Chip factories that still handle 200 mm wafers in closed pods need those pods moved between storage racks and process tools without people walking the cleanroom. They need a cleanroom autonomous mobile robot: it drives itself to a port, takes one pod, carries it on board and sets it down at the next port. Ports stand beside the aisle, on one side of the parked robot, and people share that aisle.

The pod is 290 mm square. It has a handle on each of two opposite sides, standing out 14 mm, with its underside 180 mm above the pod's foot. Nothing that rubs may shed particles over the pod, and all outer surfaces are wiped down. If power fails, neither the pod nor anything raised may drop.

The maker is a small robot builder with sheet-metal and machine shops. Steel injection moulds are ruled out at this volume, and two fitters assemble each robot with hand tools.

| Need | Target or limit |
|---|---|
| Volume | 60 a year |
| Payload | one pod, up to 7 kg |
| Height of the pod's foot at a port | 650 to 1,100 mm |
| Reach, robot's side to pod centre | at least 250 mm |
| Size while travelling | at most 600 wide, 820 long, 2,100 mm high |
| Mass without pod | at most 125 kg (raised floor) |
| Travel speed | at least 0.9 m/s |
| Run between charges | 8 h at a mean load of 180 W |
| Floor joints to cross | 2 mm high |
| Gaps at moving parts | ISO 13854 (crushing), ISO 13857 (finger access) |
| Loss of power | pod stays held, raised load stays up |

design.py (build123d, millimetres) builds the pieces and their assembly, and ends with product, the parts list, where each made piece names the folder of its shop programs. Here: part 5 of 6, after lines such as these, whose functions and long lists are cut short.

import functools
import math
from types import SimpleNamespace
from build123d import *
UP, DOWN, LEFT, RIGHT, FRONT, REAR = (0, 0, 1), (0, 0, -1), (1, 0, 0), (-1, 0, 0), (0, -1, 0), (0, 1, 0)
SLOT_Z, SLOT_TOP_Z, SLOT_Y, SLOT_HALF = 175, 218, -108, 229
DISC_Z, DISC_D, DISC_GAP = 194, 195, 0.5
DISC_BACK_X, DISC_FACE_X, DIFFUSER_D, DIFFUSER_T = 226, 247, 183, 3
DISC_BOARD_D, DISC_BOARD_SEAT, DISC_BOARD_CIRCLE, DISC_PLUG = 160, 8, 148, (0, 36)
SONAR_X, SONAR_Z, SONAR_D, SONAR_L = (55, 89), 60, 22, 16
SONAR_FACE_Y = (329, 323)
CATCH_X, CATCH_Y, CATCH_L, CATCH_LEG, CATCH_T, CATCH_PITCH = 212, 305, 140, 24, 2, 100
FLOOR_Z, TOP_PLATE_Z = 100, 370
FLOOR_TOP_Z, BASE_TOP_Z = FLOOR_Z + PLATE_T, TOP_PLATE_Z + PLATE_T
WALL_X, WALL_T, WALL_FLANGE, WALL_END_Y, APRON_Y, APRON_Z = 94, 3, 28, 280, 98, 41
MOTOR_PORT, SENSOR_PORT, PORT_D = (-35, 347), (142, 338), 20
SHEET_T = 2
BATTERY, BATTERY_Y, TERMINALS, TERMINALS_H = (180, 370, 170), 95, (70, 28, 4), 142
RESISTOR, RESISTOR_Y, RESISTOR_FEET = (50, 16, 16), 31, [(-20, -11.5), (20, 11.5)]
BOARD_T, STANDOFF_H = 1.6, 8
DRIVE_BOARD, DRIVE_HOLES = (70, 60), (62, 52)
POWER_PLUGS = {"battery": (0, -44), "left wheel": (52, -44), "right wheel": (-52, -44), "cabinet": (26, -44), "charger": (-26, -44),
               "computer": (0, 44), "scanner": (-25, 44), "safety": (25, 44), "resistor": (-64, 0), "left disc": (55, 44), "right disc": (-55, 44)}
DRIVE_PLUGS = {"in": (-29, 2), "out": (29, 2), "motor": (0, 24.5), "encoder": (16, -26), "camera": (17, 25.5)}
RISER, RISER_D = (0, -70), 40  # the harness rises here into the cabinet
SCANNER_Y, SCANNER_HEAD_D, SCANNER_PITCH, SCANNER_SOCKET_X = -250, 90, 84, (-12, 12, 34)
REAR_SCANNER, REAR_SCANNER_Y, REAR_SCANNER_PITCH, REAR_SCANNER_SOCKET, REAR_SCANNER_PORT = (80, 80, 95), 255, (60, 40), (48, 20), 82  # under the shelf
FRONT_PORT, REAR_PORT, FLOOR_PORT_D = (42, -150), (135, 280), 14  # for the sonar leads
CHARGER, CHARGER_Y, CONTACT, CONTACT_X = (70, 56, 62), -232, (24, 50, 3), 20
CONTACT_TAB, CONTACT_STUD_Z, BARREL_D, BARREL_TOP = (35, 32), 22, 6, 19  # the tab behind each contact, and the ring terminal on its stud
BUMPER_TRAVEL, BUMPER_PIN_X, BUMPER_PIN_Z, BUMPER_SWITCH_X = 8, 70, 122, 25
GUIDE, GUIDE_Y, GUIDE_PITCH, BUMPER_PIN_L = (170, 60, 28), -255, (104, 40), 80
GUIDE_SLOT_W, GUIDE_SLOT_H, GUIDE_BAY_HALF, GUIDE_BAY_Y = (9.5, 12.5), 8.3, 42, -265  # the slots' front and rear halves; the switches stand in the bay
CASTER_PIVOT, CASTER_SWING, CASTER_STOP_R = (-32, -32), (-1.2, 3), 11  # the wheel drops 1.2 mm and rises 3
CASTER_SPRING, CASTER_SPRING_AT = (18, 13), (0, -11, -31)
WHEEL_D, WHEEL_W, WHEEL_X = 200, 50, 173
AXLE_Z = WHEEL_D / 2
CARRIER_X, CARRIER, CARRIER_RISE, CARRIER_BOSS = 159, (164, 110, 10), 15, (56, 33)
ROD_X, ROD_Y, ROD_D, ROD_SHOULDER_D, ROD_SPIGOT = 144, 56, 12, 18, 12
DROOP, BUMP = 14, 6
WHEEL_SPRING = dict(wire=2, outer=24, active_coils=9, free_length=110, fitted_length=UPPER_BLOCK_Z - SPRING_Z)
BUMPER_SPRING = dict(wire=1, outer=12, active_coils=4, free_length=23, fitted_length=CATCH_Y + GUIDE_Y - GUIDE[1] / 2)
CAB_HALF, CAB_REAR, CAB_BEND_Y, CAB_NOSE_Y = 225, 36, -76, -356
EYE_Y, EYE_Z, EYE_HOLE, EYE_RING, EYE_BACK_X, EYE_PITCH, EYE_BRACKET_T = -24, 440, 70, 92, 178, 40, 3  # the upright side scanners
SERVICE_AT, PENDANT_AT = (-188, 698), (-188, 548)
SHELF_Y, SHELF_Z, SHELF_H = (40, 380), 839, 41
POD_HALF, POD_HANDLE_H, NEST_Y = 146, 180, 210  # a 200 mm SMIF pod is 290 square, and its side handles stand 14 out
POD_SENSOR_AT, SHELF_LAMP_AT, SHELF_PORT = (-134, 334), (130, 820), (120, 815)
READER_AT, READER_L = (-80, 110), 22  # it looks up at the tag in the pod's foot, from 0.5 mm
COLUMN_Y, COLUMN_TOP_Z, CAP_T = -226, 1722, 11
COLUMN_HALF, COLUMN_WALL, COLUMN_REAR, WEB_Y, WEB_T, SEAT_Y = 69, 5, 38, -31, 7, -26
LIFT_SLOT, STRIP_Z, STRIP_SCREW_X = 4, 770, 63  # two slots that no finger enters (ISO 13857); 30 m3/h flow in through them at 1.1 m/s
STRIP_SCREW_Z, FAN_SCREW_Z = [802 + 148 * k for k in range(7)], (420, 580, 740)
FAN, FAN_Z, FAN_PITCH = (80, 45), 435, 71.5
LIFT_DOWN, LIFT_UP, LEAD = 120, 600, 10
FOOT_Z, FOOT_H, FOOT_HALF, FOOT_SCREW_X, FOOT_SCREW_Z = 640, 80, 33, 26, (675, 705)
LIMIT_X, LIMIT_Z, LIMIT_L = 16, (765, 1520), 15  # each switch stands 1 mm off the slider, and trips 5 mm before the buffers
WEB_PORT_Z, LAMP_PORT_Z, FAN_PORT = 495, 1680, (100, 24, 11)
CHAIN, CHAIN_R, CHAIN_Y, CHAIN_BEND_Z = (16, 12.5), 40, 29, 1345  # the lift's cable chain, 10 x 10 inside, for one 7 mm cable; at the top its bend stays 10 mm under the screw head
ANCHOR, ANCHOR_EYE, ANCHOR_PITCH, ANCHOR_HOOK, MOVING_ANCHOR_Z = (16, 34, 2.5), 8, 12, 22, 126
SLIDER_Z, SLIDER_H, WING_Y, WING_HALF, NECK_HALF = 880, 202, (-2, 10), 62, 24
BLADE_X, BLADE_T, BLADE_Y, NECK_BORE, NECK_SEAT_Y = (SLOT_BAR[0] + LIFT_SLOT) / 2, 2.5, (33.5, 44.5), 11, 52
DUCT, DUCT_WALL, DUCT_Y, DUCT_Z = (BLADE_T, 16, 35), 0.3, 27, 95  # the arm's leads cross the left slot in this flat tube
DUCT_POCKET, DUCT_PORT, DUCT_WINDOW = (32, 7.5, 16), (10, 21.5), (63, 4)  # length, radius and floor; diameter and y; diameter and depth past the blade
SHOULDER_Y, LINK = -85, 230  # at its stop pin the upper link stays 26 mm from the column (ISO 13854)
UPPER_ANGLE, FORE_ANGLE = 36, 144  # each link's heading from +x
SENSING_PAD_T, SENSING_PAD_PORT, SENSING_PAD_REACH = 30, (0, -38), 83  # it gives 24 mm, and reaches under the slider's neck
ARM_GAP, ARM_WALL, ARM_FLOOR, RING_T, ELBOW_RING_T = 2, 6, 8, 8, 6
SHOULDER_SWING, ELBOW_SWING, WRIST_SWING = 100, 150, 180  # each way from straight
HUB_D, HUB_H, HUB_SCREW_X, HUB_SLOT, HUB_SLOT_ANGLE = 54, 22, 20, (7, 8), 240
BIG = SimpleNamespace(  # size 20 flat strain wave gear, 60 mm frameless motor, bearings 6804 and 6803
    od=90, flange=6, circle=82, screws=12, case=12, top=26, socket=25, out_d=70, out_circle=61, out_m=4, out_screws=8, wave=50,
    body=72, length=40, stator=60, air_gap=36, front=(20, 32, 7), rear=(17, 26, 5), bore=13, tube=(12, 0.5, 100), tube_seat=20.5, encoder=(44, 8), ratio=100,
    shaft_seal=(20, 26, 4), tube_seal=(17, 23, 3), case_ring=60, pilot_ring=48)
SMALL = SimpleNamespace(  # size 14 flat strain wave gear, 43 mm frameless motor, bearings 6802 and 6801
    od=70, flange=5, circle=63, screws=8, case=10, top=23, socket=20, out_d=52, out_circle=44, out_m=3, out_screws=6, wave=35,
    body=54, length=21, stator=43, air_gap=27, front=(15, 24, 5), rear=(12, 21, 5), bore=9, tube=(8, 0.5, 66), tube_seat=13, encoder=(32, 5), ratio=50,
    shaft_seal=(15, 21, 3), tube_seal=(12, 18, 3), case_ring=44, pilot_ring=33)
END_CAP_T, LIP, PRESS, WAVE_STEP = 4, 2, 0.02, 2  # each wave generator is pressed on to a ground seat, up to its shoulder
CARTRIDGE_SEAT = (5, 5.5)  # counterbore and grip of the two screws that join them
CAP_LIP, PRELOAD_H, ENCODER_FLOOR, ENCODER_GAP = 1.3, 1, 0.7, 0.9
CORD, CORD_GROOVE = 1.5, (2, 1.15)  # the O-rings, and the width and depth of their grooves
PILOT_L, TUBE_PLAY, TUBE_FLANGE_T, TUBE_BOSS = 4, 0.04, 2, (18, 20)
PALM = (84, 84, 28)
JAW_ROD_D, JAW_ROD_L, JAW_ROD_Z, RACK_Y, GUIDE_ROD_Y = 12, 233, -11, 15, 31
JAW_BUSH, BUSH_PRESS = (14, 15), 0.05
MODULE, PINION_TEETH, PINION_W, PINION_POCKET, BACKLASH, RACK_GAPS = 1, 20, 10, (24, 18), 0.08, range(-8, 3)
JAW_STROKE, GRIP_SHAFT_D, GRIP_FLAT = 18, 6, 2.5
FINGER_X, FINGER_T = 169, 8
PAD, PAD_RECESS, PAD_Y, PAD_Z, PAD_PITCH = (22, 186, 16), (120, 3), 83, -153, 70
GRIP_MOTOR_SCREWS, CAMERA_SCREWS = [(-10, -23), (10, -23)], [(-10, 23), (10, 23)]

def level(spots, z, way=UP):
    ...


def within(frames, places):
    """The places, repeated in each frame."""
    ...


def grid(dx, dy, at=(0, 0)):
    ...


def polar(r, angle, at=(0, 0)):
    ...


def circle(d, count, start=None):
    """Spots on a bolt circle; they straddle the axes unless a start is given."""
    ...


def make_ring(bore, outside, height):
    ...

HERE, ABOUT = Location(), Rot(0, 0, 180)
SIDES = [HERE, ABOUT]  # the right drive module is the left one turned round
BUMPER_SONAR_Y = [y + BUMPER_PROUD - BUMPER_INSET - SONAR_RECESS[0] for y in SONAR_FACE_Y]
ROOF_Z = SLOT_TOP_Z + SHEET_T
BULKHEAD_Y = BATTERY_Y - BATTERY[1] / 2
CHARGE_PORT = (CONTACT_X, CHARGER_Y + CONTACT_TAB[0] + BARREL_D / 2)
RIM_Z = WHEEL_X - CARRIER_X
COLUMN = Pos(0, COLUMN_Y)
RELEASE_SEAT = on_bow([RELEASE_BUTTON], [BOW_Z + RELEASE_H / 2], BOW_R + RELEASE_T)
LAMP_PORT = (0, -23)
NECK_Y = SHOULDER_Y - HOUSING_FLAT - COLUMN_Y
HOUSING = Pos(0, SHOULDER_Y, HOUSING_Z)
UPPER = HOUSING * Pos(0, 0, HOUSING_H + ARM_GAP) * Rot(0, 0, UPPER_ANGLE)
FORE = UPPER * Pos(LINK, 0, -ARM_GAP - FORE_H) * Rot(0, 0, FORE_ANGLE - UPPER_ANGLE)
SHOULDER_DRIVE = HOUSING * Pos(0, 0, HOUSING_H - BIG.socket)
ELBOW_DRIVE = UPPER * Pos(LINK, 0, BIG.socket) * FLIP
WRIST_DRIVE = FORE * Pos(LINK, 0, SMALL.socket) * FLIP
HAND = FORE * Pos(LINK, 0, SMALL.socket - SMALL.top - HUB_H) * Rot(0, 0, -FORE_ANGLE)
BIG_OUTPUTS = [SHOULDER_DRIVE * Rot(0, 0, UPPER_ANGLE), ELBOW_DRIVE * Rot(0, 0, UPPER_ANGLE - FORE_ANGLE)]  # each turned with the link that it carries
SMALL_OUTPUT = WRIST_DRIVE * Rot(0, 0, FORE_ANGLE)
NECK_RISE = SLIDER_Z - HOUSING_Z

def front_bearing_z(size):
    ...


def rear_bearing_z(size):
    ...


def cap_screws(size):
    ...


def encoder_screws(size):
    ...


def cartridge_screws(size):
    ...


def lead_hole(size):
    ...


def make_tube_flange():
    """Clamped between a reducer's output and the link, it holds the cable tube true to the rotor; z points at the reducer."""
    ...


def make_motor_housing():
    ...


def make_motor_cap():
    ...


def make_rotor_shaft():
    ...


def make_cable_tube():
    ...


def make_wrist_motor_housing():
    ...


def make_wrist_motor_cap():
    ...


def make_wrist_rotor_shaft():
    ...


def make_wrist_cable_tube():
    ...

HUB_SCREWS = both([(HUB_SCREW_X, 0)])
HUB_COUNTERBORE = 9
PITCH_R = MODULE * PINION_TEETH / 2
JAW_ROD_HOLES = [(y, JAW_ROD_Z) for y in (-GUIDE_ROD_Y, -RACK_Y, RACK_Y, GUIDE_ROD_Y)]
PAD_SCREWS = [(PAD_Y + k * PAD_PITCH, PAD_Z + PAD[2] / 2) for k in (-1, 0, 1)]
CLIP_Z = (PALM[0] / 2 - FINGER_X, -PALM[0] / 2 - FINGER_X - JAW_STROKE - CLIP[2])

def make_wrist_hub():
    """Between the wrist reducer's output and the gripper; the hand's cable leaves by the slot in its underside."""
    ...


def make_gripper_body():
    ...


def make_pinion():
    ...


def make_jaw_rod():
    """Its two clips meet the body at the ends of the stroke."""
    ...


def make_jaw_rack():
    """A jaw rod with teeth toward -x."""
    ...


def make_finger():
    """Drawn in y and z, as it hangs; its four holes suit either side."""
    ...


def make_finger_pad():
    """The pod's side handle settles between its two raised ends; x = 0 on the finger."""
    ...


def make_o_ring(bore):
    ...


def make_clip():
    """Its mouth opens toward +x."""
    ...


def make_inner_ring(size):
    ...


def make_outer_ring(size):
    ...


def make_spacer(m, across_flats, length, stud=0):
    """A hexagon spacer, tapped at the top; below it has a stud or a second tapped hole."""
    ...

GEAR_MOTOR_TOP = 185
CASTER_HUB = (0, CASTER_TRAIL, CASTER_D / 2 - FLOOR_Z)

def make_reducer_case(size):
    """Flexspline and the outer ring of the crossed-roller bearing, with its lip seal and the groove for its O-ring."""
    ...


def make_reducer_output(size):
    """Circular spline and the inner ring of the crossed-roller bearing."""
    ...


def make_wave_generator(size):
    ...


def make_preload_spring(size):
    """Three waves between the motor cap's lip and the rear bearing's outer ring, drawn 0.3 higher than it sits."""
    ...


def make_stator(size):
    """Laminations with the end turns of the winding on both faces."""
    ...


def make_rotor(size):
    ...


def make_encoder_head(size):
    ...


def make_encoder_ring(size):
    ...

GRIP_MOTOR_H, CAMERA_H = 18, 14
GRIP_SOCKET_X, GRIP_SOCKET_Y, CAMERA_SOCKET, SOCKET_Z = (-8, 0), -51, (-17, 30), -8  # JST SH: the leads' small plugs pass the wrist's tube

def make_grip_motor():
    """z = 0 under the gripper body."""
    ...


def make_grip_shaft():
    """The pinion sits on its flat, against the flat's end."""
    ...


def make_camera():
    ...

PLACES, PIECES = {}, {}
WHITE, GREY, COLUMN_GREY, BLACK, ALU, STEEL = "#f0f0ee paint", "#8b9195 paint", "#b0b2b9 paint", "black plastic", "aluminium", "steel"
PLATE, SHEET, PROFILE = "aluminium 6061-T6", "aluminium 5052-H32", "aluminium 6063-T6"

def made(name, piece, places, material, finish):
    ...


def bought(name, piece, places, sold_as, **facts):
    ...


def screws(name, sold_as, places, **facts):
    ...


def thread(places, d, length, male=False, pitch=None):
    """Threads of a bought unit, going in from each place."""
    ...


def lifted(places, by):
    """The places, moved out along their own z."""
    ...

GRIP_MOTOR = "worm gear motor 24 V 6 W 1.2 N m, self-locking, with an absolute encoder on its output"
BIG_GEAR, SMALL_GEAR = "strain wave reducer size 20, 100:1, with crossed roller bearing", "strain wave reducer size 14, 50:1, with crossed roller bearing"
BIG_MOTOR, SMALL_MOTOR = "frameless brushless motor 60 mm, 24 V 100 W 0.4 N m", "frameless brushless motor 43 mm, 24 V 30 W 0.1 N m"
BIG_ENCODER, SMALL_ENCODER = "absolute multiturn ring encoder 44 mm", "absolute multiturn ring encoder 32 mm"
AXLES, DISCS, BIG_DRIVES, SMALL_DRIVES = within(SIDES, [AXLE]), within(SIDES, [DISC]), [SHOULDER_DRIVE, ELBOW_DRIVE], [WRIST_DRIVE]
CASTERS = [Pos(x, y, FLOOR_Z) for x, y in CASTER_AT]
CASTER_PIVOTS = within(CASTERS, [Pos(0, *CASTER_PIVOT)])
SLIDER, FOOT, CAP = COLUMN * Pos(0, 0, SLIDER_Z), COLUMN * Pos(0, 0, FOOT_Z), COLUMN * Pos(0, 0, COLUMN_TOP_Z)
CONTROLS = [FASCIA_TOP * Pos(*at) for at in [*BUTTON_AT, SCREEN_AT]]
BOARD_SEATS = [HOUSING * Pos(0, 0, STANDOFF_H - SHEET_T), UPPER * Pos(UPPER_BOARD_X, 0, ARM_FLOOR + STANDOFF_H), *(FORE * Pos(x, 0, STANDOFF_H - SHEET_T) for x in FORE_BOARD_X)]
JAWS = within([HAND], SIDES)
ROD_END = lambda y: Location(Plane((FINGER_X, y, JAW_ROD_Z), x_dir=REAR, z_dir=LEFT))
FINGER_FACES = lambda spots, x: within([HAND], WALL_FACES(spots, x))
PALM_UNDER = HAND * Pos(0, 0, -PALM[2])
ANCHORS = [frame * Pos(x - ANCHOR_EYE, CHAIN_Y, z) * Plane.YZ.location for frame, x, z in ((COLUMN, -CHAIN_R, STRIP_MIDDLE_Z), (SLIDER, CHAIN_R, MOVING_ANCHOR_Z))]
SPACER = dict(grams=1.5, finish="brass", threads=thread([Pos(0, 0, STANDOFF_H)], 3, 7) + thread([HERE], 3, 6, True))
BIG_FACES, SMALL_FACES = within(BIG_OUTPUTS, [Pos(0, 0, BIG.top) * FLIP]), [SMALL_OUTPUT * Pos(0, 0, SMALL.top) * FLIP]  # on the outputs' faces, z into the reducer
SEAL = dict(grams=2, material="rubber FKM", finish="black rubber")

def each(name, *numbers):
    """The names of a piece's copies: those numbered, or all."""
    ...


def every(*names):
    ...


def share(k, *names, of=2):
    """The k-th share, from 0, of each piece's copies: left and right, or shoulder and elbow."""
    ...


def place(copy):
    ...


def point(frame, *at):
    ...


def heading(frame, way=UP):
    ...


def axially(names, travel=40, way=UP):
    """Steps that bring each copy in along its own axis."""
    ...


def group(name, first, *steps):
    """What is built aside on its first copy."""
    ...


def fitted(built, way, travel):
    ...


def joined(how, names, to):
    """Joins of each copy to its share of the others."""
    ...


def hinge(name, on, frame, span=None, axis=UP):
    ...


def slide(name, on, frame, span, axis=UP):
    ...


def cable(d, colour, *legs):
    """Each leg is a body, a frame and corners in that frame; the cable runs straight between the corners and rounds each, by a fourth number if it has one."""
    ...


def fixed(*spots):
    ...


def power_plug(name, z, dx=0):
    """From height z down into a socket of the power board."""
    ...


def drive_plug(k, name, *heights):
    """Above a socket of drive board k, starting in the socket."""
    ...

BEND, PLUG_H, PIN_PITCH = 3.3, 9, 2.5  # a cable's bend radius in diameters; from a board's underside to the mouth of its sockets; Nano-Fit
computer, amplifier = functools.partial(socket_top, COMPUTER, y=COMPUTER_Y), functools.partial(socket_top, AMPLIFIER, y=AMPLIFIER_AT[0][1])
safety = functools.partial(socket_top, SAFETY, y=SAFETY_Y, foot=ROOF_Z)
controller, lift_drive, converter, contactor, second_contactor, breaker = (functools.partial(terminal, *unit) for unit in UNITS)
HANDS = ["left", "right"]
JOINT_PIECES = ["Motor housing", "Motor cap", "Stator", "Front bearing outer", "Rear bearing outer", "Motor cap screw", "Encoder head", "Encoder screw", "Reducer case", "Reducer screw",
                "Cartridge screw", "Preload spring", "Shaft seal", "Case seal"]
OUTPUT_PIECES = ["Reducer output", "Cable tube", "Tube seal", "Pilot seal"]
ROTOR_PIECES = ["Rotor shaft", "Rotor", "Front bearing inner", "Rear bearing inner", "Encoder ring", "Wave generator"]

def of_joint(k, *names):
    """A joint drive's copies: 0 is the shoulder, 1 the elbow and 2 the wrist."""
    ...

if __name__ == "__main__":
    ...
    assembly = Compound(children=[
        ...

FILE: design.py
        *bought("Board spacer", make_spacer(3, 5.5, STANDOFF_H, 6), within(BOARD_SEATS[1:2], level(grid(*DRIVE_HOLES), -STANDOFF_H)), "hexagon spacer M3 x 8 with stud", **SPACER),  # Board spacer
        *screws("Drive board screw", "ISO4762 M3x6", within(BOARD_SEATS, level(grid(*DRIVE_HOLES), BOARD_T))),  # Drive board screw

        *made("Motor housing", make_motor_housing(), BIG_DRIVES, PLATE, ALU),  # Motor housing
        *made("Motor cap", make_motor_cap(), BIG_DRIVES, PLATE, ALU),  # Motor cap
        *made("Rotor shaft", make_rotor_shaft(), BIG_DRIVES, "alloy steel 42CrMo4", STEEL),  # Rotor shaft
        *made("Tube flange", make_tube_flange(), BIG_FACES, PLATE, ALU),  # Tube flange
        *made("Cable tube", make_cable_tube(), lifted(BIG_DRIVES, BIG.top + BIG.tube_seat - BIG.tube[2]), "stainless steel 304", "stainless steel"),  # Cable tube
        *bought("Stator", make_stator(BIG), BIG_DRIVES, BIG_MOTOR, grams=260, finish="copper"),  # Stator
        *bought("Rotor", make_rotor(BIG), BIG_DRIVES, BIG_MOTOR, grams=100, finish="nickel"),  # Rotor
        *bought("Front bearing outer", make_outer_ring(BIG.front), lifted(BIG_DRIVES, front_bearing_z(BIG)), "BEARING 6804"),  # Front bearing outer

        *bought("Front bearing inner", make_inner_ring(BIG.front), PLACES["Front bearing outer"], "BEARING 6804"),  # Front bearing inner
        *bought("Rear bearing outer", make_outer_ring(BIG.rear), lifted(BIG_DRIVES, rear_bearing_z(BIG)), "BEARING 6803"),  # Rear bearing outer
        *bought("Rear bearing inner", make_inner_ring(BIG.rear), PLACES["Rear bearing outer"], "BEARING 6803"),  # Rear bearing inner
        *screws("Motor cap screw", "ISO4762 M2.5x10", within(BIG_DRIVES, level(cap_screws(BIG), -BIG.length - END_CAP_T, DOWN))),  # Motor cap screw
        *bought("Encoder head", make_encoder_head(BIG), BIG_DRIVES, BIG_ENCODER, grams=18, finish=BLACK),  # Encoder head
        *bought("Encoder ring", make_encoder_ring(BIG), BIG_DRIVES, BIG_ENCODER, grams=14, finish=STEEL),  # Encoder ring
        *screws("Encoder screw", "ISO4762 M2.5x8", within(BIG_DRIVES, level(encoder_screws(BIG), -BIG.length - END_CAP_T - 2, DOWN))),  # Encoder screw
        *bought("Reducer case", make_reducer_case(BIG), BIG_DRIVES, BIG_GEAR, grams=250, finish=STEEL),  # Reducer case
        *bought("Reducer output", make_reducer_output(BIG), BIG_OUTPUTS, BIG_GEAR, grams=200, finish=STEEL, threads=thread(level(circle(BIG.out_circle, BIG.out_screws), BIG.top), BIG.out_m, 12)),  # Reducer output
        *bought("Wave generator", make_wave_generator(BIG), BIG_DRIVES, BIG_GEAR, grams=80, finish="blackened steel"),  # Wave generator
        *bought("Preload spring", make_preload_spring(BIG), lifted(BIG_DRIVES, rear_bearing_z(BIG) - PRELOAD_H), "wave spring washer for a 26 mm bore, 60 N at 1 mm", grams=0.25, material="spring steel", finish="blackened steel", flexible=True),  # Preload spring
        *bought("Shaft seal", make_ring(*BIG.shaft_seal), lifted(BIG_DRIVES, BIG.flange), "rotary shaft seal 20 x 26 x 4, FKM", **SEAL),  # Shaft seal
        *bought("Tube seal", make_ring(*BIG.tube_seal), lifted(BIG_FACES, PILOT_L - BIG.tube_seal[2]), "rotary shaft seal 17 x 23 x 3, FKM", **SEAL),  # Tube seal
        *bought("Case seal", make_o_ring(BIG.case_ring), lifted(BIG_DRIVES, BIG.flange + CORD_GROOVE[1] / 2), "ORING 60x1.5"),  # Case seal
        *bought("Pilot seal", make_o_ring(BIG.pilot_ring), lifted(BIG_FACES, PILOT_L / 2), "ORING 48x1.5"),  # Pilot seal
        *screws("Cartridge screw", "ISO4762 M2.5x10", within(BIG_DRIVES, level(cartridge_screws(BIG), BIG.flange + CARTRIDGE_SEAT[1]))),  # Cartridge screw
        *screws("Reducer screw", "ISO4762 M3x25", within(BIG_DRIVES, level(circle(BIG.circle, BIG.screws), BIG.flange + BIG.case))),  # Reducer screw
        *screws("Output screw", "ISO4762 M4x20", within(BIG_OUTPUTS, level(circle(BIG.out_circle, BIG.out_screws), BIG.top + TUBE_FLANGE_T + ARM_FLOOR - 1))),  # Output screw

        *made("Wrist motor housing", make_wrist_motor_housing(), SMALL_DRIVES, PLATE, ALU),  # Wrist motor housing
        *made("Wrist motor cap", make_wrist_motor_cap(), SMALL_DRIVES, PLATE, ALU),  # Wrist motor cap
        *made("Wrist rotor shaft", make_wrist_rotor_shaft(), SMALL_DRIVES, "alloy steel 42CrMo4", STEEL),  # Wrist rotor shaft
        *made("Wrist cable tube", make_wrist_cable_tube(), lifted(SMALL_DRIVES, SMALL.top + SMALL.tube_seat - SMALL.tube[2]), "stainless steel 304", "stainless steel"),  # Wrist cable tube
        *bought("Wrist stator", make_stator(SMALL), SMALL_DRIVES, SMALL_MOTOR, grams=60, finish="copper"),  # Wrist stator
        *bought("Wrist rotor", make_rotor(SMALL), SMALL_DRIVES, SMALL_MOTOR, grams=18, finish="nickel"),  # Wrist rotor
        *bought("Wrist front bearing outer", make_outer_ring(SMALL.front), lifted(SMALL_DRIVES, front_bearing_z(SMALL)), "BEARING 6802"),  # Wrist front bearing outer
        *bought("Wrist front bearing inner", make_inner_ring(SMALL.front), PLACES["Wrist front bearing outer"], "BEARING 6802"),  # Wrist front bearing inner
        *bought("Wrist rear bearing outer", make_outer_ring(SMALL.rear), lifted(SMALL_DRIVES, rear_bearing_z(SMALL)), "BEARING 6801"),  # Wrist rear bearing outer
        *bought("Wrist rear bearing inner", make_inner_ring(SMALL.rear), PLACES["Wrist rear bearing outer"], "BEARING 6801"),  # Wrist rear bearing inner
        *screws("Wrist motor cap screw", "ISO4762 M2.5x10", within(SMALL_DRIVES, level(cap_screws(SMALL), -SMALL.length - END_CAP_T, DOWN))),  # Wrist motor cap screw
        *bought("Wrist encoder head", make_encoder_head(SMALL), SMALL_DRIVES, SMALL_ENCODER, grams=8, finish=BLACK),  # Wrist encoder head
        *bought("Wrist encoder ring", make_encoder_ring(SMALL), SMALL_DRIVES, SMALL_ENCODER, grams=6, finish=STEEL),  # Wrist encoder ring
        *screws("Wrist encoder screw", "ISO4762 M2.5x8", within(SMALL_DRIVES, level(encoder_screws(SMALL), -SMALL.length - END_CAP_T - 2, DOWN))),  # Wrist encoder screw
        *bought("Wrist reducer case", make_reducer_case(SMALL), SMALL_DRIVES, SMALL_GEAR, grams=160, finish=STEEL),  # Wrist reducer case
        *bought("Wrist reducer output", make_reducer_output(SMALL), [SMALL_OUTPUT], SMALL_GEAR, grams=120, finish=STEEL, threads=thread(level(circle(SMALL.out_circle, SMALL.out_screws), SMALL.top), SMALL.out_m, 12)),  # Wrist reducer output
        *bought("Wrist wave generator", make_wave_generator(SMALL), SMALL_DRIVES, SMALL_GEAR, grams=40, finish="blackened steel"),  # Wrist wave generator
        *bought("Wrist preload spring", make_preload_spring(SMALL), lifted(SMALL_DRIVES, rear_bearing_z(SMALL) - PRELOAD_H), "wave spring washer for a 21 mm bore, 30 N at 1 mm", grams=0.2, material="spring steel", finish="blackened steel", flexible=True),  # Wrist preload spring
        *bought("Wrist shaft seal", make_ring(*SMALL.shaft_seal), lifted(SMALL_DRIVES, SMALL.flange), "rotary shaft seal 15 x 21 x 3, FKM", **SEAL),  # Wrist shaft seal
        *bought("Wrist tube seal", make_ring(*SMALL.tube_seal), lifted(SMALL_FACES, PILOT_L - SMALL.tube_seal[2]), "rotary shaft seal 12 x 18 x 3, FKM", **SEAL),  # Wrist tube seal
        *bought("Wrist case seal", make_o_ring(SMALL.case_ring), lifted(SMALL_DRIVES, SMALL.flange + CORD_GROOVE[1] / 2), "ORING 44x1.5"),  # Wrist case seal
        *bought("Wrist pilot seal", make_o_ring(SMALL.pilot_ring), lifted(SMALL_FACES, PILOT_L / 2), "ORING 33x1.5"),  # Wrist pilot seal
        *screws("Wrist cartridge screw", "ISO4762 M2.5x10", within(SMALL_DRIVES, level(cartridge_screws(SMALL), SMALL.flange + CARTRIDGE_SEAT[1]))),  # Wrist cartridge screw
        *screws("Wrist reducer screw", "ISO4762 M3x20", within(SMALL_DRIVES, level(circle(SMALL.circle, SMALL.screws), SMALL.flange + SMALL.case))),  # Wrist reducer screw

        *made("Wrist hub", make_wrist_hub(), [HAND], PLATE, ALU),  # Wrist hub
        *screws("Hub screw", "ISO4762 M3x20", within([HAND], level(circle(SMALL.out_circle, SMALL.out_screws), HUB_COUNTERBORE, DOWN))),  # Hub screw
        *made("Gripper body", make_gripper_body(), [HAND], PLATE, ALU),  # Gripper body
        *screws("Gripper body screw", "ISO4762 M4x35", within([PALM_UNDER], level(HUB_SCREWS, 0, DOWN))),  # Gripper body screw
        *bought("Jaw bush", make_ring(JAW_ROD_D + 0.06, JAW_BUSH[0] + BUSH_PRESS, JAW_BUSH[1]), FINGER_FACES(JAW_ROD_HOLES, PALM[0] / 2 - JAW_BUSH[1]), "dry-running plastic bush 12 x 14 x 15", grams=1, material="acetal (POM)", finish="#d8c98a plastic"),  # Jaw bush
        *made("Jaw rack", make_jaw_rack(), within(JAWS, [ROD_END(RACK_Y)]), "stainless steel 303", "stainless steel"),  # Jaw rack
        *made("Jaw rod", make_jaw_rod(), within(JAWS, [ROD_END(-GUIDE_ROD_Y)]), "stainless steel 303", "stainless steel"),  # Jaw rod
        *bought("Jaw clip", make_clip(), within(PLACES["Jaw rod"], [Pos(0, 0, z) for z in CLIP_Z]), "DIN6799 9"),  # Jaw clip
        *made("Finger", make_finger(), [HAND * Location(Plane.YZ.offset(x)) for x in (FINGER_X, -FINGER_X - FINGER_T)], PLATE, "#b4b2a8 paint"),  # Finger
        *screws("Finger screw", "ISO7380 M5x20", lifted(within(JAWS, [ROD_END(RACK_Y), ROD_END(-GUIDE_ROD_Y)]), FINGER_T)),  # Finger screw
        *made("Finger pad", make_finger_pad(), [HAND * Pos(0, PAD_Y, PAD_Z) * side * Pos(FINGER_X, 0) for side in SIDES], "acetal (POM)", "#c9c4b4 plastic"),  # Finger pad
        *screws("Pad screw", "ISO7380 M4x20", FINGER_FACES(PAD_SCREWS, FINGER_X + FINGER_T)),  # Pad screw
        *bought("Grip motor", make_grip_motor(), [PALM_UNDER], GRIP_MOTOR, grams=120, finish=BLACK),  # Grip motor
        *bought("Grip motor shaft", make_grip_shaft(), [PALM_UNDER], GRIP_MOTOR, grams=10, finish=STEEL),  # Grip motor shaft
        *screws("Grip motor screw", "ISO4762 M3x25", within([PALM_UNDER], level(GRIP_MOTOR_SCREWS, -GRIP_MOTOR_H, DOWN))),  # Grip motor screw
        *made("Pinion", make_pinion(), [HAND * Pos(0, 0, JAW_ROD_Z - PINION_W / 2)], "brass C360", "brass"),  # Pinion
        *bought("Camera", make_camera(), [PALM_UNDER], "code-reading camera 24 V 1 W with pod-present sensor and terminated CAN port", grams=20, finish=BLACK),  # Camera
        *screws("Camera screw", "ISO4762 M3x20", within([PALM_UNDER], level(CAMERA_SCREWS, -CAMERA_H, DOWN))),  # Camera screw
    ])


    SHOULDER_POSE, ELBOW_POSE, WRIST_POSE = UPPER_ANGLE - 90, FORE_ANGLE - UPPER_ANGLE, 90 - FORE_ANGLE  # from straight back
    CLEAR_LIFT = 300  # from here the hand swings over console and aerial
    NEST_FOLD = math.degrees(math.acos((NEST_Y - PAD_Y - SHOULDER_Y) / (2 * LINK)))  # each link's lean with the pod over its nest
    PORT_Z, PORT_FOLD = 900, 20

    def under_handles(z):
        """The lift at which the pads pass under the handles of a pod that stands at height z."""
        return z + POD_HANDLE_H - 3 - point(HAND, 0, 0, PAD_Z + PAD[2])[2]

    GRIP_RATIO = PITCH_R * math.pi / 180
    GRIP_TURN = JAW_STROKE / GRIP_RATIO
    ARM_JOINTS = [("shoulder", "lift", SHOULDER_DRIVE, BIG), ("elbow", "shoulder", ELBOW_DRIVE, BIG), ("wrist", "elbow", WRIST_DRIVE, SMALL)]

    bodies = {
        "base": ["Floor plate-1"],
        "bumper": every("Bumper", "Bumper block", "Bumper insert", "Bumper pin", "Switch target") + share(0, "Sonar"),
        **{f"{hand} suspension": share(k, "Wheel carrier", "Linear bush", "Bush screw", "Spring cup", "Bump ring", "Axle bearing outer", "Wheel motor", "Wheel motor screw") for k, hand in enumerate(HANDS)},
        **{f"{hand} wheel": share(k, "Axle", "Axle bearing inner", "Axle nut", "Axle key", "Wheel motor output", "Wheel rim", "Tyre", "Rim flange", "Rim screw", "Wheel screw") for k, hand in enumerate(HANDS)},
        **{f"caster fork {k}": each("Caster fork", k) + each("Caster spring", k) for k in (1, 2, 3, 4)},
        **{f"caster {part} {k}": each(f"Caster {part}", k) for part in ("arm", "wheel") for k in (1, 2, 3, 4)},
        "lift screw": every("Ball screw", "Thrust bearing inner", "Top bearing inner", "Lock nut", "Coupling", "Coupling screw", "Lift motor shaft"),
        "lift": [*every("Slider", "Cable duct", "Anchor spacer", "Rail block", "Rail block screw", "Ball nut", "Ball nut screw", "Neck dowel", "Neck screw", "Shoulder housing", "Stop pin", "Housing lid", "Housing lid screw", "Sensing pad"),
                 *share(1, "Chain anchor", "Anchor screw"), *share(0, "Drive board", "Drive board screw", of=4), *share(1, "Board standoff", of=4), *of_joint(0, *JOINT_PIECES)],
        "shoulder": [*every("Upper link", "Hood", "Hood screw", "Board spacer", "Buffer", "Buffer screw"), *share(1, "Drive board", "Drive board screw", of=4),
                     *of_joint(0, *OUTPUT_PIECES, "Tube flange", "Output screw"), *of_joint(1, *JOINT_PIECES)],
        "elbow": [*every("Forearm", "Forearm lid", "Forearm lid screw", "Wrist cap"), *share(1, "Drive board", "Drive board screw", "Board standoff"),
                  *of_joint(1, *OUTPUT_PIECES, "Tube flange", "Output screw"), *of_joint(2, *JOINT_PIECES)],
        "wrist": [*every("Wrist hub", "Hub screw", "Gripper body", "Gripper body screw", "Jaw bush", "Grip motor", "Grip motor screw", "Camera", "Camera screw"), *of_joint(2, *OUTPUT_PIECES)],
        **{f"{name} rotor": of_joint(k, *ROTOR_PIECES) for k, (name, *_) in enumerate(ARM_JOINTS)},
        "grip": every("Pinion", "Grip motor shaft"),
        **{f"{hand} jaw": share(k, "Jaw rack", "Jaw rod", "Jaw clip", "Finger", "Finger screw", "Finger pad", "Pad screw") for k, hand in enumerate(HANDS)},
    }

    joins = [
        *joined("press", each("Wall nut")[::2], each("Left wall")), *joined("press", each("Wall nut")[1::2], each("Right wall")),
        *(join for name in ("Apron nut", "Drive stud") for join in joined("press", each(name), every("Left wall", "Right wall"))),
        *joined("press", each("Bulkhead nut"), each("Bulkhead")), *joined("press", each("Contact stud"), each("Charge contact")),
        *joined("press", every("Tray nut", "Resistor nut"), each("Core tray")), *joined("press", each("Slot bar nut"), each("Fan plate")), *joined("press", each("Board standoff"), every("Core tray", "Housing lid", "Forearm lid", "Forearm lid")),
        ["Battery-1", "Floor plate-1", "rests"],  # its door presses it against the bulkhead, and four guides hold it down
        *joined("glue", each("Battery pad"), each("Battery door")),
        *joined("press", each("Axle bearing outer"), each("Wheel carrier")), *joined("press", each("Axle bearing inner"), each("Axle")),  # push fits, shut in by the gearbox and the axle nut
        *joined("press", each("Tyre"), each("Wheel rim")),
        ["Bumper block-1", "Bumper-1", "glue"], *joined("glue", each("Switch target"), each("Bumper block")),
        *joined("press", each("Bumper insert"), each("Bumper block")),  # set with heat
        *joined("glue", each("Sonar"), every("Bumper block", "Rear ledge")), ["Rear ledge-1", "Rear cover-1", "glue"], *joined("glue", each("End ledge"), every("Rear top cover", "Front cover")),
        *(join for name in ("Side ledge", "Rear locator", "Front locator", "Disc housing") for join in joined("glue", each(name), every("Left cover", "Right cover"))),
        *joined("glue", each("Diffuser"), each("Disc housing")), *joined("glue", every("Left cheek", "Right cheek"), each("Disc housing")),
        *joined("glue", each("Cover magnet"), ["Side ledge-1", "End ledge-1", "Side ledge-2", "End ledge-2", "Rear ledge-1"]), *joined("magnet", each("Cover magnet"), each("Cover catch")),
        *joined("glue", every("Left surround", "Right surround"), every("Left panel", "Right panel")), ["Fascia-1", "Console-1", "glue"], ["Sensing pad-1", "Housing lid-1", "glue"], ["Cable duct-1", "Slider-1", "glue"],
        *joined("snap", each("Wall grommet"), every("Left wall", "Right wall")), *joined("snap", each("Floor grommet")[:-1], each("Floor plate")), [each("Floor grommet")[-1], "Top plate-1", "snap"],
        *joined("snap", every("Panel grommet", "Bulkhead grommet", "Cable entry", "Riser grommet"), every("Rear panel", "Bulkhead", "Fan plate", "Top plate")),
        *joined("press", every("Thrust bearing inner", "Top bearing inner"), each("Ball screw")),  # the thrust bearings are a push fit, held by the lock nut
        *joined("clamp", every("Ball screw", "Lift motor shaft"), each("Coupling")),
        *joined("press", each("Neck dowel"), each("Slider")), ["Stop pin-1", "Shoulder housing-1", "press"], ["Wrist cap-1", "Forearm-1", "press"],
        *([*of_joint(k, piece, to), how] for k in range(3) for piece, to, how in (
            ("Stator", "Motor housing", "glue"), ("Rotor", "Rotor shaft", "glue"), ("Encoder ring", "Rotor shaft", "glue"), ("Wave generator", "Rotor shaft", "press"),
            ("Shaft seal", "Motor housing", "press"), ("Front bearing outer", "Motor housing", "press"), ("Front bearing inner", "Rotor shaft", "press"), ("Rear bearing inner", "Rotor shaft", "press"))),
        *joined("glue", every("Cable tube", "Wrist cable tube"), every("Tube flange", "Wrist hub")), *joined("press", every("Tube seal", "Wrist tube seal"), every("Tube flange", "Wrist hub")),
        *joined("snap", each("Jaw clip"), each("Jaw rod")),
        *joined("press", each("Jaw bush"), each("Gripper body")), ["Pinion-1", "Grip motor shaft-1", "glue"],  # the flat drives the pinion, and retaining compound keeps it on
    ]

    # Just past their ranges the shoulder meets its stop pin and the elbow its buffer; the wrist is limited by the controller alone, which also keeps the hand off the column.
    joints = [
        {**slide("lift", "base", SLIDER, [-LIFT_DOWN, LIFT_UP]), "after": {"elbow": -ELBOW_POSE}},  # the hand leaves the shelf before it goes down
        {**hinge("shoulder", "lift", SHOULDER_DRIVE, [s * SHOULDER_SWING - SHOULDER_POSE for s in (-1, 1)]), "after": {"lift": CLEAR_LIFT}},
        {**hinge("elbow", "shoulder", ELBOW_DRIVE, [s * ELBOW_SWING - ELBOW_POSE for s in (-1, 1)]), "after": {"lift": CLEAR_LIFT}},
        {**hinge("wrist", "elbow", WRIST_DRIVE, [s * WRIST_SWING - WRIST_POSE for s in (-1, 1)]), "after": {"lift": CLEAR_LIFT}},
        hinge("grip", "wrist", HAND, [0, GRIP_TURN], DOWN),
        *(slide(f"{hand} jaw", "wrist", jaw * ROD_END(RACK_Y), [0, JAW_STROKE], heading(jaw, LEFT)) for hand, jaw in zip(HANDS, JAWS)),
        hinge("lift screw", "base", FOOT), *(hinge(f"{name} rotor", on, frame) for name, on, frame, _ in ARM_JOINTS),
        *(slide(f"{hand} suspension", "base", side * Pos(ROD_X, 0, AXLE_Z), [-DROOP, BUMP]) for hand, side in zip(HANDS, SIDES)),
        *(hinge(f"{hand} wheel", f"{hand} suspension", axle * Pos(0, 0, RIM_Z + WHEEL_W / 2), axis=LEFT) for hand, axle in zip(HANDS, AXLES)),
        *(hinge(f"caster fork {k}", "base", at) for k, at in enumerate(CASTERS, 1)),
        *(hinge(f"caster arm {k}", f"caster fork {k}", at, list(CASTER_SWING), LEFT) for k, at in enumerate(CASTER_PIVOTS, 1)),
        *(hinge(f"caster wheel {k}", f"caster arm {k}", at * Pos(*CASTER_HUB), axis=LEFT) for k, at in enumerate(CASTERS, 1)),
        slide("bumper", "base", Pos(0, GUIDE_Y, BUMPER_PIN_Z), [0, BUMPER_TRAVEL], REAR),
    ]

    stops = [
        {"joint": "lift", "at": -LIFT_DOWN, "between": ["Slider-1", "Lift buffer-1"]}, {"joint": "lift", "at": LIFT_UP, "between": ["Slider-1", "Lift buffer-3"]},
        *({"joint": f"{hand} jaw", "at": at, "between": [clip, "Gripper body-1"]} for k, hand in enumerate(HANDS) for at, clip in zip((0, JAW_STROKE), share(k, "Jaw clip"))),
        *({"joint": f"caster arm {k}", "at": at, "between": [f"Caster arm-{k}", f"Caster fork-{k}"]} for k in (1, 2, 3, 4) for at in CASTER_SWING),
        *({"joint": f"{hand} suspension", "at": at, "between": [share(k, name)[0], share(k, "Rod block")[end]]} for k, hand in enumerate(HANDS) for end, (at, name) in enumerate(((-DROOP, "Linear bush"), (BUMP, "Spring cup")))),
        {"joint": "bumper", "at": 0, "between": ["Bumper pin-1", "Bumper guide-1"]}, {"joint": "bumper", "at": BUMPER_TRAVEL, "between": ["Bumper block-1", "Floor plate-1"]},
    ]

    couples = [
        {"follows": "lift screw", "drive": "lift", "ratio": -360 / LEAD, "between": ["Ball screw-1", "Ball nut-1"], "unit": True},
        *({"follows": f"{name} rotor", "drive": name, "ratio": size.ratio + 1, "between": of_joint(k, "Wave generator", "Reducer output"), "unit": True} for k, (name, _, _, size) in enumerate(ARM_JOINTS)),
        *({"follows": f"{hand} jaw", "drive": "grip", "ratio": GRIP_RATIO, "between": [*share(k, "Jaw rack"), "Pinion-1"]} for k, hand in enumerate(HANDS)),
    ]

    springs = [
        *({"copy": copy, "from": [f"{hand} suspension", point(place(copy), 0, 0, 0)], "to": ["base", point(place(copy), 0, 0, WHEEL_SPRING["fitted_length"])]} for k, hand in enumerate(HANDS) for copy in share(k, "Wheel spring")),
        *({"copy": copy, "from": ["bumper", point(place(copy), 0, 0, 0)], "to": ["base", point(place(copy), 0, 0, BUMPER_SPRING["fitted_length"])]} for copy in each("Bumper spring")),
        *({"copy": copy, "from": [f"caster arm {k}", point(place(copy), 0, 0, 0)], "to": [f"caster fork {k}", point(place(copy), 0, 0, CASTER_SPRING[1])]} for k, copy in enumerate(each("Caster spring"), 1)),
    ]

    drives = [
        *({"joint": f"{hand} wheel", "by": share(k, "Wheel motor", "Wheel motor output"), "rated": 12, "peak": 30, "speed": 600, "brake": True} for k, hand in enumerate(HANDS)),
        {"joint": "lift", "by": ["Lift motor-1", "Lift motor shaft-1"], "rated": 350, "peak": 900, "speed": 250, "brake": True},
        {"joint": "shoulder", "by": of_joint(0, "Stator", "Rotor"), "rated": 16, "peak": 35, "speed": 90},
        {"joint": "elbow", "by": of_joint(1, "Stator", "Rotor"), "rated": 12, "peak": 25, "speed": 120},
        {"joint": "wrist", "by": of_joint(2, "Stator", "Rotor"), "rated": 3, "peak": 8, "speed": 120},
        {"joint": "grip", "by": ["Grip motor-1", "Grip motor shaft-1"], "rated": 1, "peak": 2, "speed": 115},
    ]

    # Supply rails
    #   Battery rail: 25.6 V, 35 A, from the battery, which has its own fuse and protection board, to the power board. Above 30 V a chopper there switches the brake resistor on.
    #   Charging rail: 18 A from the dock, through the two contacts, an ideal diode and a 25 A fuse on the power board; off the dock the contacts are dead.
    #   Wheel rails: 25.6 V, 15 A each, fused on the power board, to the two wheel amplifiers (30 A peak).
    #   Cabinet rail: 25.6 V, 20 A, fused on the power board, up the riser to the first contactor and the converter.
    #   Arm rail: the cabinet rail behind two contactors in series, to the lift drive's power stage and, through a 6 A breaker and the cable chain, to the bridges of the four drive boards.
    #   Control rail: 24 V, 5 A, from the converter, for the arm controller and all that it switches and reads, for the lift drive's logic and brake, and through a 1 A breaker
    #     for the drive boards' processors, their encoders and the camera, which stay alive in a stop.
    #   Sensor rail: 25.6 V, 3 A, fused on the power board, for the safety controller, both safety scanners and the light discs. Computer rail: 12 V, 2 A, from the power board.
    # Drivers and inputs
    #   Wheel motors, their brakes, Hall sensors and encoders: a wheel amplifier each, by one hybrid cable; CAN comes from the computer, the stop from the safety controller.
    #   Lift motor, brake and encoder: the lift drive, by one hybrid cable. The release button is wired to that drive and works after a stop too; the shorted windings then let the arm sink at 32 mm/s.
    #   Shoulder, elbow and wrist motors and encoders: drive boards 1, 2 and 4, each by a motor lead and an encoder lead.
    #   Grip motor and its encoder: drive board 3, by two leads through the wrist. The boards share both rails, CAN and the run line through the hollow joints, which their Nano-Fit plugs pass.
    #   Cable chain: one hybrid cable from the breakers' terminal block, with 2 x 0.75 mm2 for the arm rail and eight thin cores for logic supply, run line, CAN and sensing pad.
    #   Camera: the end of that bus, from a socket of drive board 4 that is fused at 0.5 A, through the wrist; it and the arm controller terminate the bus.
    #   Battery: the on and off buttons have their own lead to its protection board, which is always alive; its data lead goes to the computer.
    #   Sonars, the scanner's range data and, through the power board, the light discs' colours: the computer.
    #   Limit switches, lamp, fan, side scanners, pod sensor, shelf lamp, tag reader, service socket, pendant, screen, brake button and aerial: the arm controller.
    # Stops (category 1, wired past both computers)
    #   Inputs of the safety controller, two channels each: stop button in series with the pendant's, both safety scanners, bumper switches, sensing pad.
    #   The two scanners see all round. Lift and arm move only while the base stands and nobody is within 2.5 m of it; at a port the field ends at the tool's front.
    #   It orders the wheel amplifiers down a ramp of 1.2 m/s2, and after 1 s takes their torque off, which sets the brakes.
    #   The lift drive stops the lift under power in 0.15 s, and after 0.2 s takes its torque off and sets its brake. Below lift +100 it safely limits the way down to 60 mm/s:
    #     a hand under the pad is passed by 6 mm, or by 16 mm if the ramp fails, and the pad gives 24.
    #   The run line falls at once, and each drive board brakes its joint in 0.3 s without the arm controller.
    #     While the gripper holds a pod, the arm controller keeps shoulder and elbow to half speed; their stop still takes 0.3 s.
    #   After 0.4 s both contactors drop, each on an output of its own; the safety controller watches both mirror contacts, and won't start again if one has stuck.
    # Static charge: a bonding lead ties the column, and with it frame and chassis, to the controller's 0 V; the casters' treads conduct.
    gap_y, window_x = (SLOT_Y + SHEET_T + BULKHEAD_Y - WALL_T) / 2, -160
    scanner_back, (battery_y, battery_z) = (SCANNER_Y + 60, ROOF_Z + 85), (BATTERY_Y + BATTERY[1] / 2 + TERMINALS[2], FLOOR_TOP_Z + TERMINALS_H)
    from_scanner = lambda k, z: [(SCANNER_SOCKET_X[k], *scanner_back), (SCANNER_SOCKET_X[k], -173, scanner_back[1]), (SCANNER_SOCKET_X[k], -173, z)]
    from_safety = lambda x, z: safety(x, z=z)[::-1]
    up_the_riser = lambda x, z: [*from_safety(x, 346), (x, RISER[1] - 10, 346), (x, RISER[1] - 10, z)]
    base_cables = [
        cable(8, "red", fixed((-17.5, battery_y, battery_z), (-17.5, 311, battery_z), (-17.5, 311, 306), (-17.5, 272, 352), (-17.5, 130, 352), *power_plug("battery", 352))),
        cable(4, "grey", fixed((18, battery_y, battery_z), (18, 300, battery_z), (18, 300, 322), (18, 278, 358), *computer(18, z=358))),
        cable(5, "black", fixed(*from_scanner(0, 338), (-12, -40, 338), *power_plug("scanner", 338))),
        cable(4, "green", fixed(*from_scanner(1, 340), (12, 90, 340), (12, 140, 360), *computer(12, z=360))),
        cable(3, "yellow", fixed(*from_scanner(2, 328), *safety(44, z=328))),
        cable(3, "red", fixed(*from_safety(33, 332), (33, 100, 332), *power_plug("safety", 332))),
        cable(3, "violet", fixed(*from_safety(-33, 332), (-33, 100, 332), (-28, 150, 360), *computer(-28, z=360))),
        cable(4, "yellow", fixed((REAR_SCANNER_SOCKET[0], REAR_SCANNER_Y, BASE_TOP_Z + REAR_SCANNER_SOCKET[1]), (REAR_SCANNER_PORT, REAR_SCANNER_Y, BASE_TOP_Z + REAR_SCANNER_SOCKET[1]),
                                 (REAR_SCANNER_PORT, REAR_SCANNER_Y, 356), (REAR_SCANNER_PORT, -45, 356), (48, -75, 346), *safety(48, z=346))),
        cable(4, "red", fixed(*power_plug("computer", 360)[::-1], *computer(0, z=360))),
        cable(4, "black", fixed((-RESISTOR[0] / 2, RESISTOR_Y, 296), (POWER_PLUGS["resistor"][0], RESISTOR_Y, 296), (POWER_PLUGS["resistor"][0], RESISTOR_Y, 328), *power_plug("resistor", 328))),
    ]
    for s, hand in zip((1, -1), HANDS):
        rise = lambda x, low, high: [(s * x, gap_y, low), (s * x, gap_y, high)]
        base_cables += [
            cable(4, "red" if s < 0 else "black", fixed((s * CONTACT_X, CHARGE_PORT[1], FLOOR_Z - CHARGER[2] - CONTACT[2] + CONTACT_STUD_Z + BARREL_TOP), (s * CONTACT_X, CHARGE_PORT[1], 135),
                                                        *rise(CONTACT_X, 135, 346), (s * CONTACT_X, -20, 346), *power_plug("charger", 346, 3.6 * s))),
            cable(3, "yellow", fixed((s * BUMPER_SWITCH_X, GUIDE_BAY_Y + 12, BUMPER_PIN_Z), (s * BUMPER_SWITCH_X, -243, BUMPER_PIN_Z), (s * 27, -222, BUMPER_PIN_Z), *rise(27, BUMPER_PIN_Z, 326), *safety(s * 27, z=326))),
            cable(4, "yellow", fixed(*from_safety(s * 54, 336), *amplifier(s * 54, z=336))),
            *(cable(2.5, "grey", (body, frame, (s * SONAR_X[1], faces[1] - SONAR_L, SONAR_Z), (s * SONAR_X[1], CATCH_Y - 8, SONAR_Z), (s * SONAR_X[0], CATCH_Y - 8, SONAR_Z + 4), (s * SONAR_X[0], faces[0] - SONAR_L, SONAR_Z + 4)))
              for body, frame, faces in (("bumper", ABOUT, BUMPER_SONAR_Y), ("base", HERE, SONAR_FACE_Y))),
            cable(2.5, "grey", ("bumper", HERE, (s * SONAR_X[0], SONAR_L - BUMPER_SONAR_Y[0], SONAR_Z - 4), (s * SONAR_X[0], -290, SONAR_Z - 4), (s * 20, -285, SONAR_Z + 5)),
                  fixed((s * FRONT_PORT[0], -268, 85), (s * FRONT_PORT[0], FRONT_PORT[1], 85), (s * FRONT_PORT[0], FRONT_PORT[1], 145), *rise(38, 145, 345), (s * 38, -60, 345), (s * 36, 0, 365), *computer(s * 36, z=365))),
            cable(2.5, "grey", fixed((s * SONAR_X[0], SONAR_FACE_Y[0] - SONAR_L, SONAR_Z - 4), (s * SONAR_X[0], 290, SONAR_Z - 4), (s * REAR_PORT[0], REAR_PORT[1], SONAR_Z - 4), (s * REAR_PORT[0], REAR_PORT[1], 341),
                                     (s * REAR_PORT[0], SENSOR_PORT[0] - 2, 341), (s * 75, SENSOR_PORT[0] - 2, 341), (s * 62, 158, 360), *computer(s * 62, z=360))),
            cable(3, "black", fixed((s * (DISC_BACK_X + 3), 0, DISC_Z + DISC_PLUG[1]), (s * 200, 0, DISC_Z + DISC_PLUG[1]), (s * 160, SENSOR_PORT[0] + 4, 335), *power_plug(f"{hand} disc", 335))),
            cable(7, "orange", (f"{hand} suspension", HERE, (s * (CARRIER_X - 26), 0, AXLE_Z + GEAR_MOTOR_TOP), (s * (CARRIER_X - 26), 0, 305)),
                  fixed((s * 180, 9, 338), (s * 160, *MOTOR_PORT), (s * 83, *MOTOR_PORT), *amplifier(s * 63, z=MOTOR_PORT[1]))),
            cable(6, "red", fixed(*power_plug(f"{hand} wheel", 342)[::-1], *amplifier(s * 46, z=342))),
            cable(4, "violet", fixed(*computer(s * 48, z=359)[::-1], (s * 48, 100, 359), (s * 27, -30, 338), *amplifier(s * 27, z=338))),
        ]

    into_duct = lambda x, z, start: [fixed(*start[::-1], (x, -130, start[0][2]), (x, -130, z)), ("base", COLUMN, (x, -60, z))]
    behind = lambda at, depth: ("base", at, (0, 0, -depth), (0, 0, -depth - 16))
    down_the_window = lambda dx, y: [(window_x + dx, y, 865), (window_x + dx, y, 640)]
    (stop_button,), (on, off, brake, screen) = PLACES["Emergency stop button"], CONTROLS
    cabinet_cables = [
        cable(7, "red", fixed(*power_plug("cabinet", 354)[::-1], (10, RISER[1], 354), (10, RISER[1], 540), *contactor(11, 540))),
        cable(5, "violet", fixed(*computer(-10, z=362)[::-1], (-8, RISER[1], 362), (-8, RISER[1], 566), *controller(11, 566))),
        cable(5, "red", fixed(*contactor(16, 512)[::-1], *converter(-33, 512))),
        cable(5, "red", fixed(*converter(33, 560)[::-1], *controller(77, 560))),
        cable(4, "red", fixed(*converter(11, 630)[::-1], *lift_drive(15, 630))),
        cable(6, "red", fixed(*contactor(-11, 670)[::-1], (-100, -160, 670), (100, -160, 670), *second_contactor(-11, 670))),
        cable(6, "red", fixed(*second_contactor(14, 575)[::-1], *lift_drive(-33, 575))),
        cable(3, "yellow", fixed(*up_the_riser(-2, 600), (-130, -150, 600), *contactor(-16, 600))),
        cable(3, "yellow", fixed(*up_the_riser(10, 610), (135, -150, 610), *second_contactor(-17, 610))),
        cable(3, "yellow", fixed(*up_the_riser(6, 590), *lift_drive(7, 590))),
        cable(3, "yellow", fixed(*up_the_riser(-6, 620), (window_x + 15, -45, 620), (window_x + 15, -45, 865)), ("base", stop_button, (0, 0, -58), (0, 0, -42))),
        cable(3, "yellow", behind(stop_button * Pos(0, -6), 42), fixed((window_x + 6, -38, 865), (window_x + 6, -38, 640), (PENDANT_AT[0], -20, PENDANT_AT[1] + 5), (PENDANT_AT[0], CAB_REAR - 14, PENDANT_AT[1] + 5))),
        cable(3, "grey", behind(on, 22), fixed(*down_the_window(-15, -120), (1, RISER[1] + 9, 610), (1, RISER[1] + 9, 364), (6, 60, 364), (6, 278, 364), (6, 297, 322), (6, 297, battery_z), (6, battery_y, battery_z))),
        cable(2.5, "grey", behind(off, 22), ("base", on, (0, -4, -38), (0, -4, -22))),
        cable(6, "red", fixed(*second_contactor(7, 650)[::-1], (100, -160, 650), (-87, -160, 650), *breaker(-22, 650))),
        cable(3, "red", fixed(*converter(-11, 530)[::-1], (-97, -180, 530), *breaker(-16, 530))),

        cable(2.5, "green", fixed(*controller(-66, 560)[::-1], (STRIP_SCREW_X, -150, 560), (STRIP_SCREW_X, -150, FAN_SCREW_Z[0])), ("base", COLUMN, (STRIP_SCREW_X, COLUMN_REAR + 4, FAN_SCREW_Z[0]))),
        cable(4, "violet", fixed(*controller(-55, 556)[::-1], *lift_drive(33, 556))),
        cable(7, "orange", fixed(*lift_drive(-11, 552)[::-1], (22, -140, 552), (22, -140, WEB_PORT_Z), (22, COLUMN_Y, WEB_PORT_Z), (22, COLUMN_Y, FOOT_Z - 120))),
        cable(3, "black", fixed((-FAN[0] / 2, -168, FAN_Z), (-58, -168, FAN_Z), (-58, -168, 548), *controller(58, 548))),
        *(cable(3, "grey", *into_duct(4, WEB_PORT_Z + dz, controller(-8 + dz, 552)), ("base", COLUMN, (x, -61, z - 70), (LIMIT_X, -61, z - 30), (LIMIT_X, -61, z), (LIMIT_X, WEB_Y - WEB_T - 12, z))) for x, z, dz in zip((12, 4), LIMIT_Z, (-4, 4))),
        cable(4, "black", *into_duct(-4, WEB_PORT_Z + 4, controller(6, 552)), ("base", COLUMN, (0, -55, LAMP_PORT_Z), (*LAMP_PORT, LAMP_PORT_Z), (*LAMP_PORT, COLUMN_TOP_Z + CAP_T))),
        cable(4, "grey", *into_duct(-4, WEB_PORT_Z - 4, lift_drive(27, 565)), ("base", COLUMN * RELEASE_SEAT[0], (0, 0, -24), (0, 0, -9))),
        *(cable(4, "black", fixed((s * (EYE_BACK_X + 20), EYE_Y, EYE_Z + 30), (s * (EYE_BACK_X + 20), EYE_Y, 548), *controller(-82 * s, 548))) for s in (1, -1)),
        *(cable(4, colour, behind(at, depth), fixed(*down_the_window(dx, y), *controller(33 + dx / 3, 590)))
          for colour, at, depth, dx, y in (("grey", brake, 22, -6, -20), ("black", screen, 16, -9, -100), ("black", *PLACES["Aerial"], 12, 9, -120))),
        *(cable(4, "grey", fixed((x, CAB_REAR - 14, z), (x, -5, z), (-90, -2, 610), *controller(along, 590))) for (x, z), along in ((SERVICE_AT, 50), (PENDANT_AT, 54))),
        cable(3, "grey", fixed((*READER_AT, SHELF_Z - READER_L), (*READER_AT, 802), (-120, 90, 810.5), (-120, -6, 810.5), *controller(66, 680))),
        cable(3, "grey", fixed((POD_SENSOR_AT[0], POD_SENSOR_AT[1] - 8, 806), (POD_SENSOR_AT[0], 300, 806), (-118, 250, 826), (-117, 80, 816), (-117, 0, 816), *controller(60, 700))),
        cable(4, "grey", fixed((9 - CAB_HALF, *SHELF_LAMP_AT), (-195, *SHELF_LAMP_AT), (-180, 130, 795), (-123, 120, 795), (-123, 80, 815), (-123, 0, 815), *controller(62, 720))),
    ]

    cap_z, hook, jacket_end = SMALL.socket + SMALL.length + END_CAP_T + 3.5, (0, ANCHOR_HOOK, ANCHOR_EYE), ANCHOR_HOOK - 10
    loop = [(body, anchor, (0, CHAIN_BEND_Z + CHAIN_R - anchor.position.Z, ANCHOR_EYE, CHAIN_R - 0.5)) for body, anchor in zip(("base", "lift"), ANCHORS)]
    through_duct = lambda rise: ("lift", SLIDER, (CHAIN_R + rise / 2, CHAIN_Y, MOVING_ANCHOR_Z + jacket_end), (CHAIN_R + rise / 2, CHAIN_Y, DUCT_Z + rise), (NECK_HALF + 4, DUCT_PORT[1], DUCT_Z + rise),
                                 (BLADE_X, DUCT_PORT[1], DUCT_Z + rise), (BLADE_X, DUCT_Y + DUCT[2] + 6, DUCT_Z + rise), (0, NECK_Y + 6, DUCT_Z + rise))
    bus_pins = [(x, y) for y in (-PIN_PITCH / 2, PIN_PITCH / 2) for x in (-PIN_PITCH, 0, PIN_PITCH)]
    through_wrist = lambda offset, z, d: [("elbow", HAND, (*offset, 87, 3 * d)), ("wrist", HAND, (*offset, z), (*polar(66, HUB_SLOT_ANGLE, offset), z))]
    over_wrist = lambda y, d: [(LINK - 20, y, cap_z), (LINK - 17, y, 62, 3 * d)]
    arm_cables = [
        cable(CHAIN[1], "black", ("base", ANCHORS[0], hook), *loop, ("lift", ANCHORS[1], hook)),
        cable(7, "black", fixed(*breaker(22, 590)[::-1], (-87, -140, 590), (-CHAIN_R, -130, 560), (-CHAIN_R, -130, WEB_PORT_Z)), ("base", COLUMN, (-CHAIN_R, CHAIN_Y, WEB_PORT_Z)), *loop,
              ("lift", ANCHORS[1], (0, jacket_end, ANCHOR_EYE))),
        *(cable(d, colour, through_duct(rise), ("lift", BOARD_SEATS[0] * Pos(x, 0), (*DRIVE_PLUGS["in"], 38), (*DRIVE_PLUGS["in"], PLUG_H)))  # the thin cores go in fours
          for d, colour, rise, x in ((1.5, "red", 3.2, -PIN_PITCH), (1.5, "black", 1.5, 0), (1.5, "grey", -0.8, PIN_PITCH))),
        cable(1.5, "yellow", through_duct(-3.2), ("lift", HOUSING, (*SENSING_PAD_PORT, DUCT_Z + NECK_RISE - 5), (*SENSING_PAD_PORT, 5 - SHEET_T))),
        cable(4, "yellow", fixed(*up_the_riser(2, 630)[:-1], (2, RISER[1] - 10, 640), (-75, -150, 640), *breaker(6, 640))),
        cable(4, "violet", fixed(*controller(28, 610)[::-1], (-100, -150, 610), *breaker(0, 610))),
        cable(4, "orange", drive_plug(0, "motor", 45), ("lift", SHOULDER_DRIVE, (*lead_hole(BIG), -66), (*lead_hole(BIG), 4 - BIG.length))),
        cable(3, "green", drive_plug(0, "encoder", 50), ("lift", SHOULDER_DRIVE, (12, -13, -66), (12, -13, -52))),
        cable(6, "black", drive_plug(0, "out", 25), ("lift", SHOULDER_DRIVE, (0, 0, -76)), ("shoulder", UPPER, (0, 0, 70)), ("shoulder", BOARD_SEATS[1], (*DRIVE_PLUGS["in"], 54), (*DRIVE_PLUGS["in"], PLUG_H))),
        cable(4, "orange", drive_plug(1, "motor", 76), ("shoulder", ELBOW_DRIVE, (0, -16, -69), (*lead_hole(BIG), -69), (*lead_hole(BIG), 4 - BIG.length))),
        cable(3, "green", drive_plug(1, "encoder", 72), ("shoulder", ELBOW_DRIVE, (-12, 12, -65), (-12, 12, -52))),
        cable(5, "black", drive_plug(1, "out", 110), ("shoulder", UPPER, (LINK, 0, 126)), ("elbow", FORE, (0, 0, 18)), drive_plug(2, "in")),
        *(cable(1.5, colour, *(("elbow", BOARD_SEATS[k] * Pos(s * x, y), *((*DRIVE_PLUGS[plug], z) for z in heights)) for k, s, plug, heights in ((2, 1, "out", (PLUG_H, 20 - x)), (3, -1, "in", (20 - x, PLUG_H)))))
          for (x, y), colour in zip(bus_pins, ("red", "black", "yellow", "green", "blue", "white"))),
        cable(2.5, "orange", drive_plug(3, "motor", 33), ("elbow", FORE, (180, 4, 42), (LINK - 30, 4, cap_z - 0.5), (LINK - 18, 6, cap_z - 0.5), (LINK - 14, 10, 60), (LINK + 18, 0, 60), (LINK + 18, 0, 40))),
        cable(2.5, "green", drive_plug(3, "encoder", 33), ("elbow", FORE, (180, -4, 42), (LINK - 24, -4, cap_z), (LINK - 15.5, -4, cap_z))),
        *(cable(d, colour, drive_plug(2, plug, 32), ("elbow", FORE, (150, y, 38), (180, y, 42), *over_wrist(y, d)), *through_wrist(polar(r, HUB_SLOT_ANGLE + turn), z, d),
                ("wrist", PALM_UNDER, (x, GRIP_SOCKET_Y - 14, SOCKET_Z), (x, GRIP_SOCKET_Y, SOCKET_Z)))
          for d, colour, plug, x, y, r, turn, z in ((3, "black", "motor", GRIP_SOCKET_X[0], 1.2, 1.4, 180, 2), (2, "green", "encoder", GRIP_SOCKET_X[1], -1.6, 1.8, 50, 4.5))),
        cable(2, "grey", drive_plug(3, "camera", 24), ("elbow", FORE, (188, -2, 40), (200, -4, cap_z - 1), *over_wrist(-4, 2)), *through_wrist(polar(1.8, HUB_SLOT_ANGLE - 50), 4.5, 2),
              ("wrist", PALM_UNDER, (-32, -60, SOCKET_Z), (-28, CAMERA_SOCKET[1], SOCKET_Z), (*CAMERA_SOCKET, SOCKET_Z))),
    ]
    cables = base_cables + cabinet_cables + arm_cables

    # Every screw and plain nut in metal goes in with medium thread lock, the axle nuts and the ball screw's lock nut too; those that touch ABS have a dry nylon patch
    contacts = [fitted(group(f"{hand} contact", share(k, "Charge contact"), axially(share(k, "Contact stud"), 15, DOWN)), DOWN, 40) for k, hand in enumerate(HANDS)]
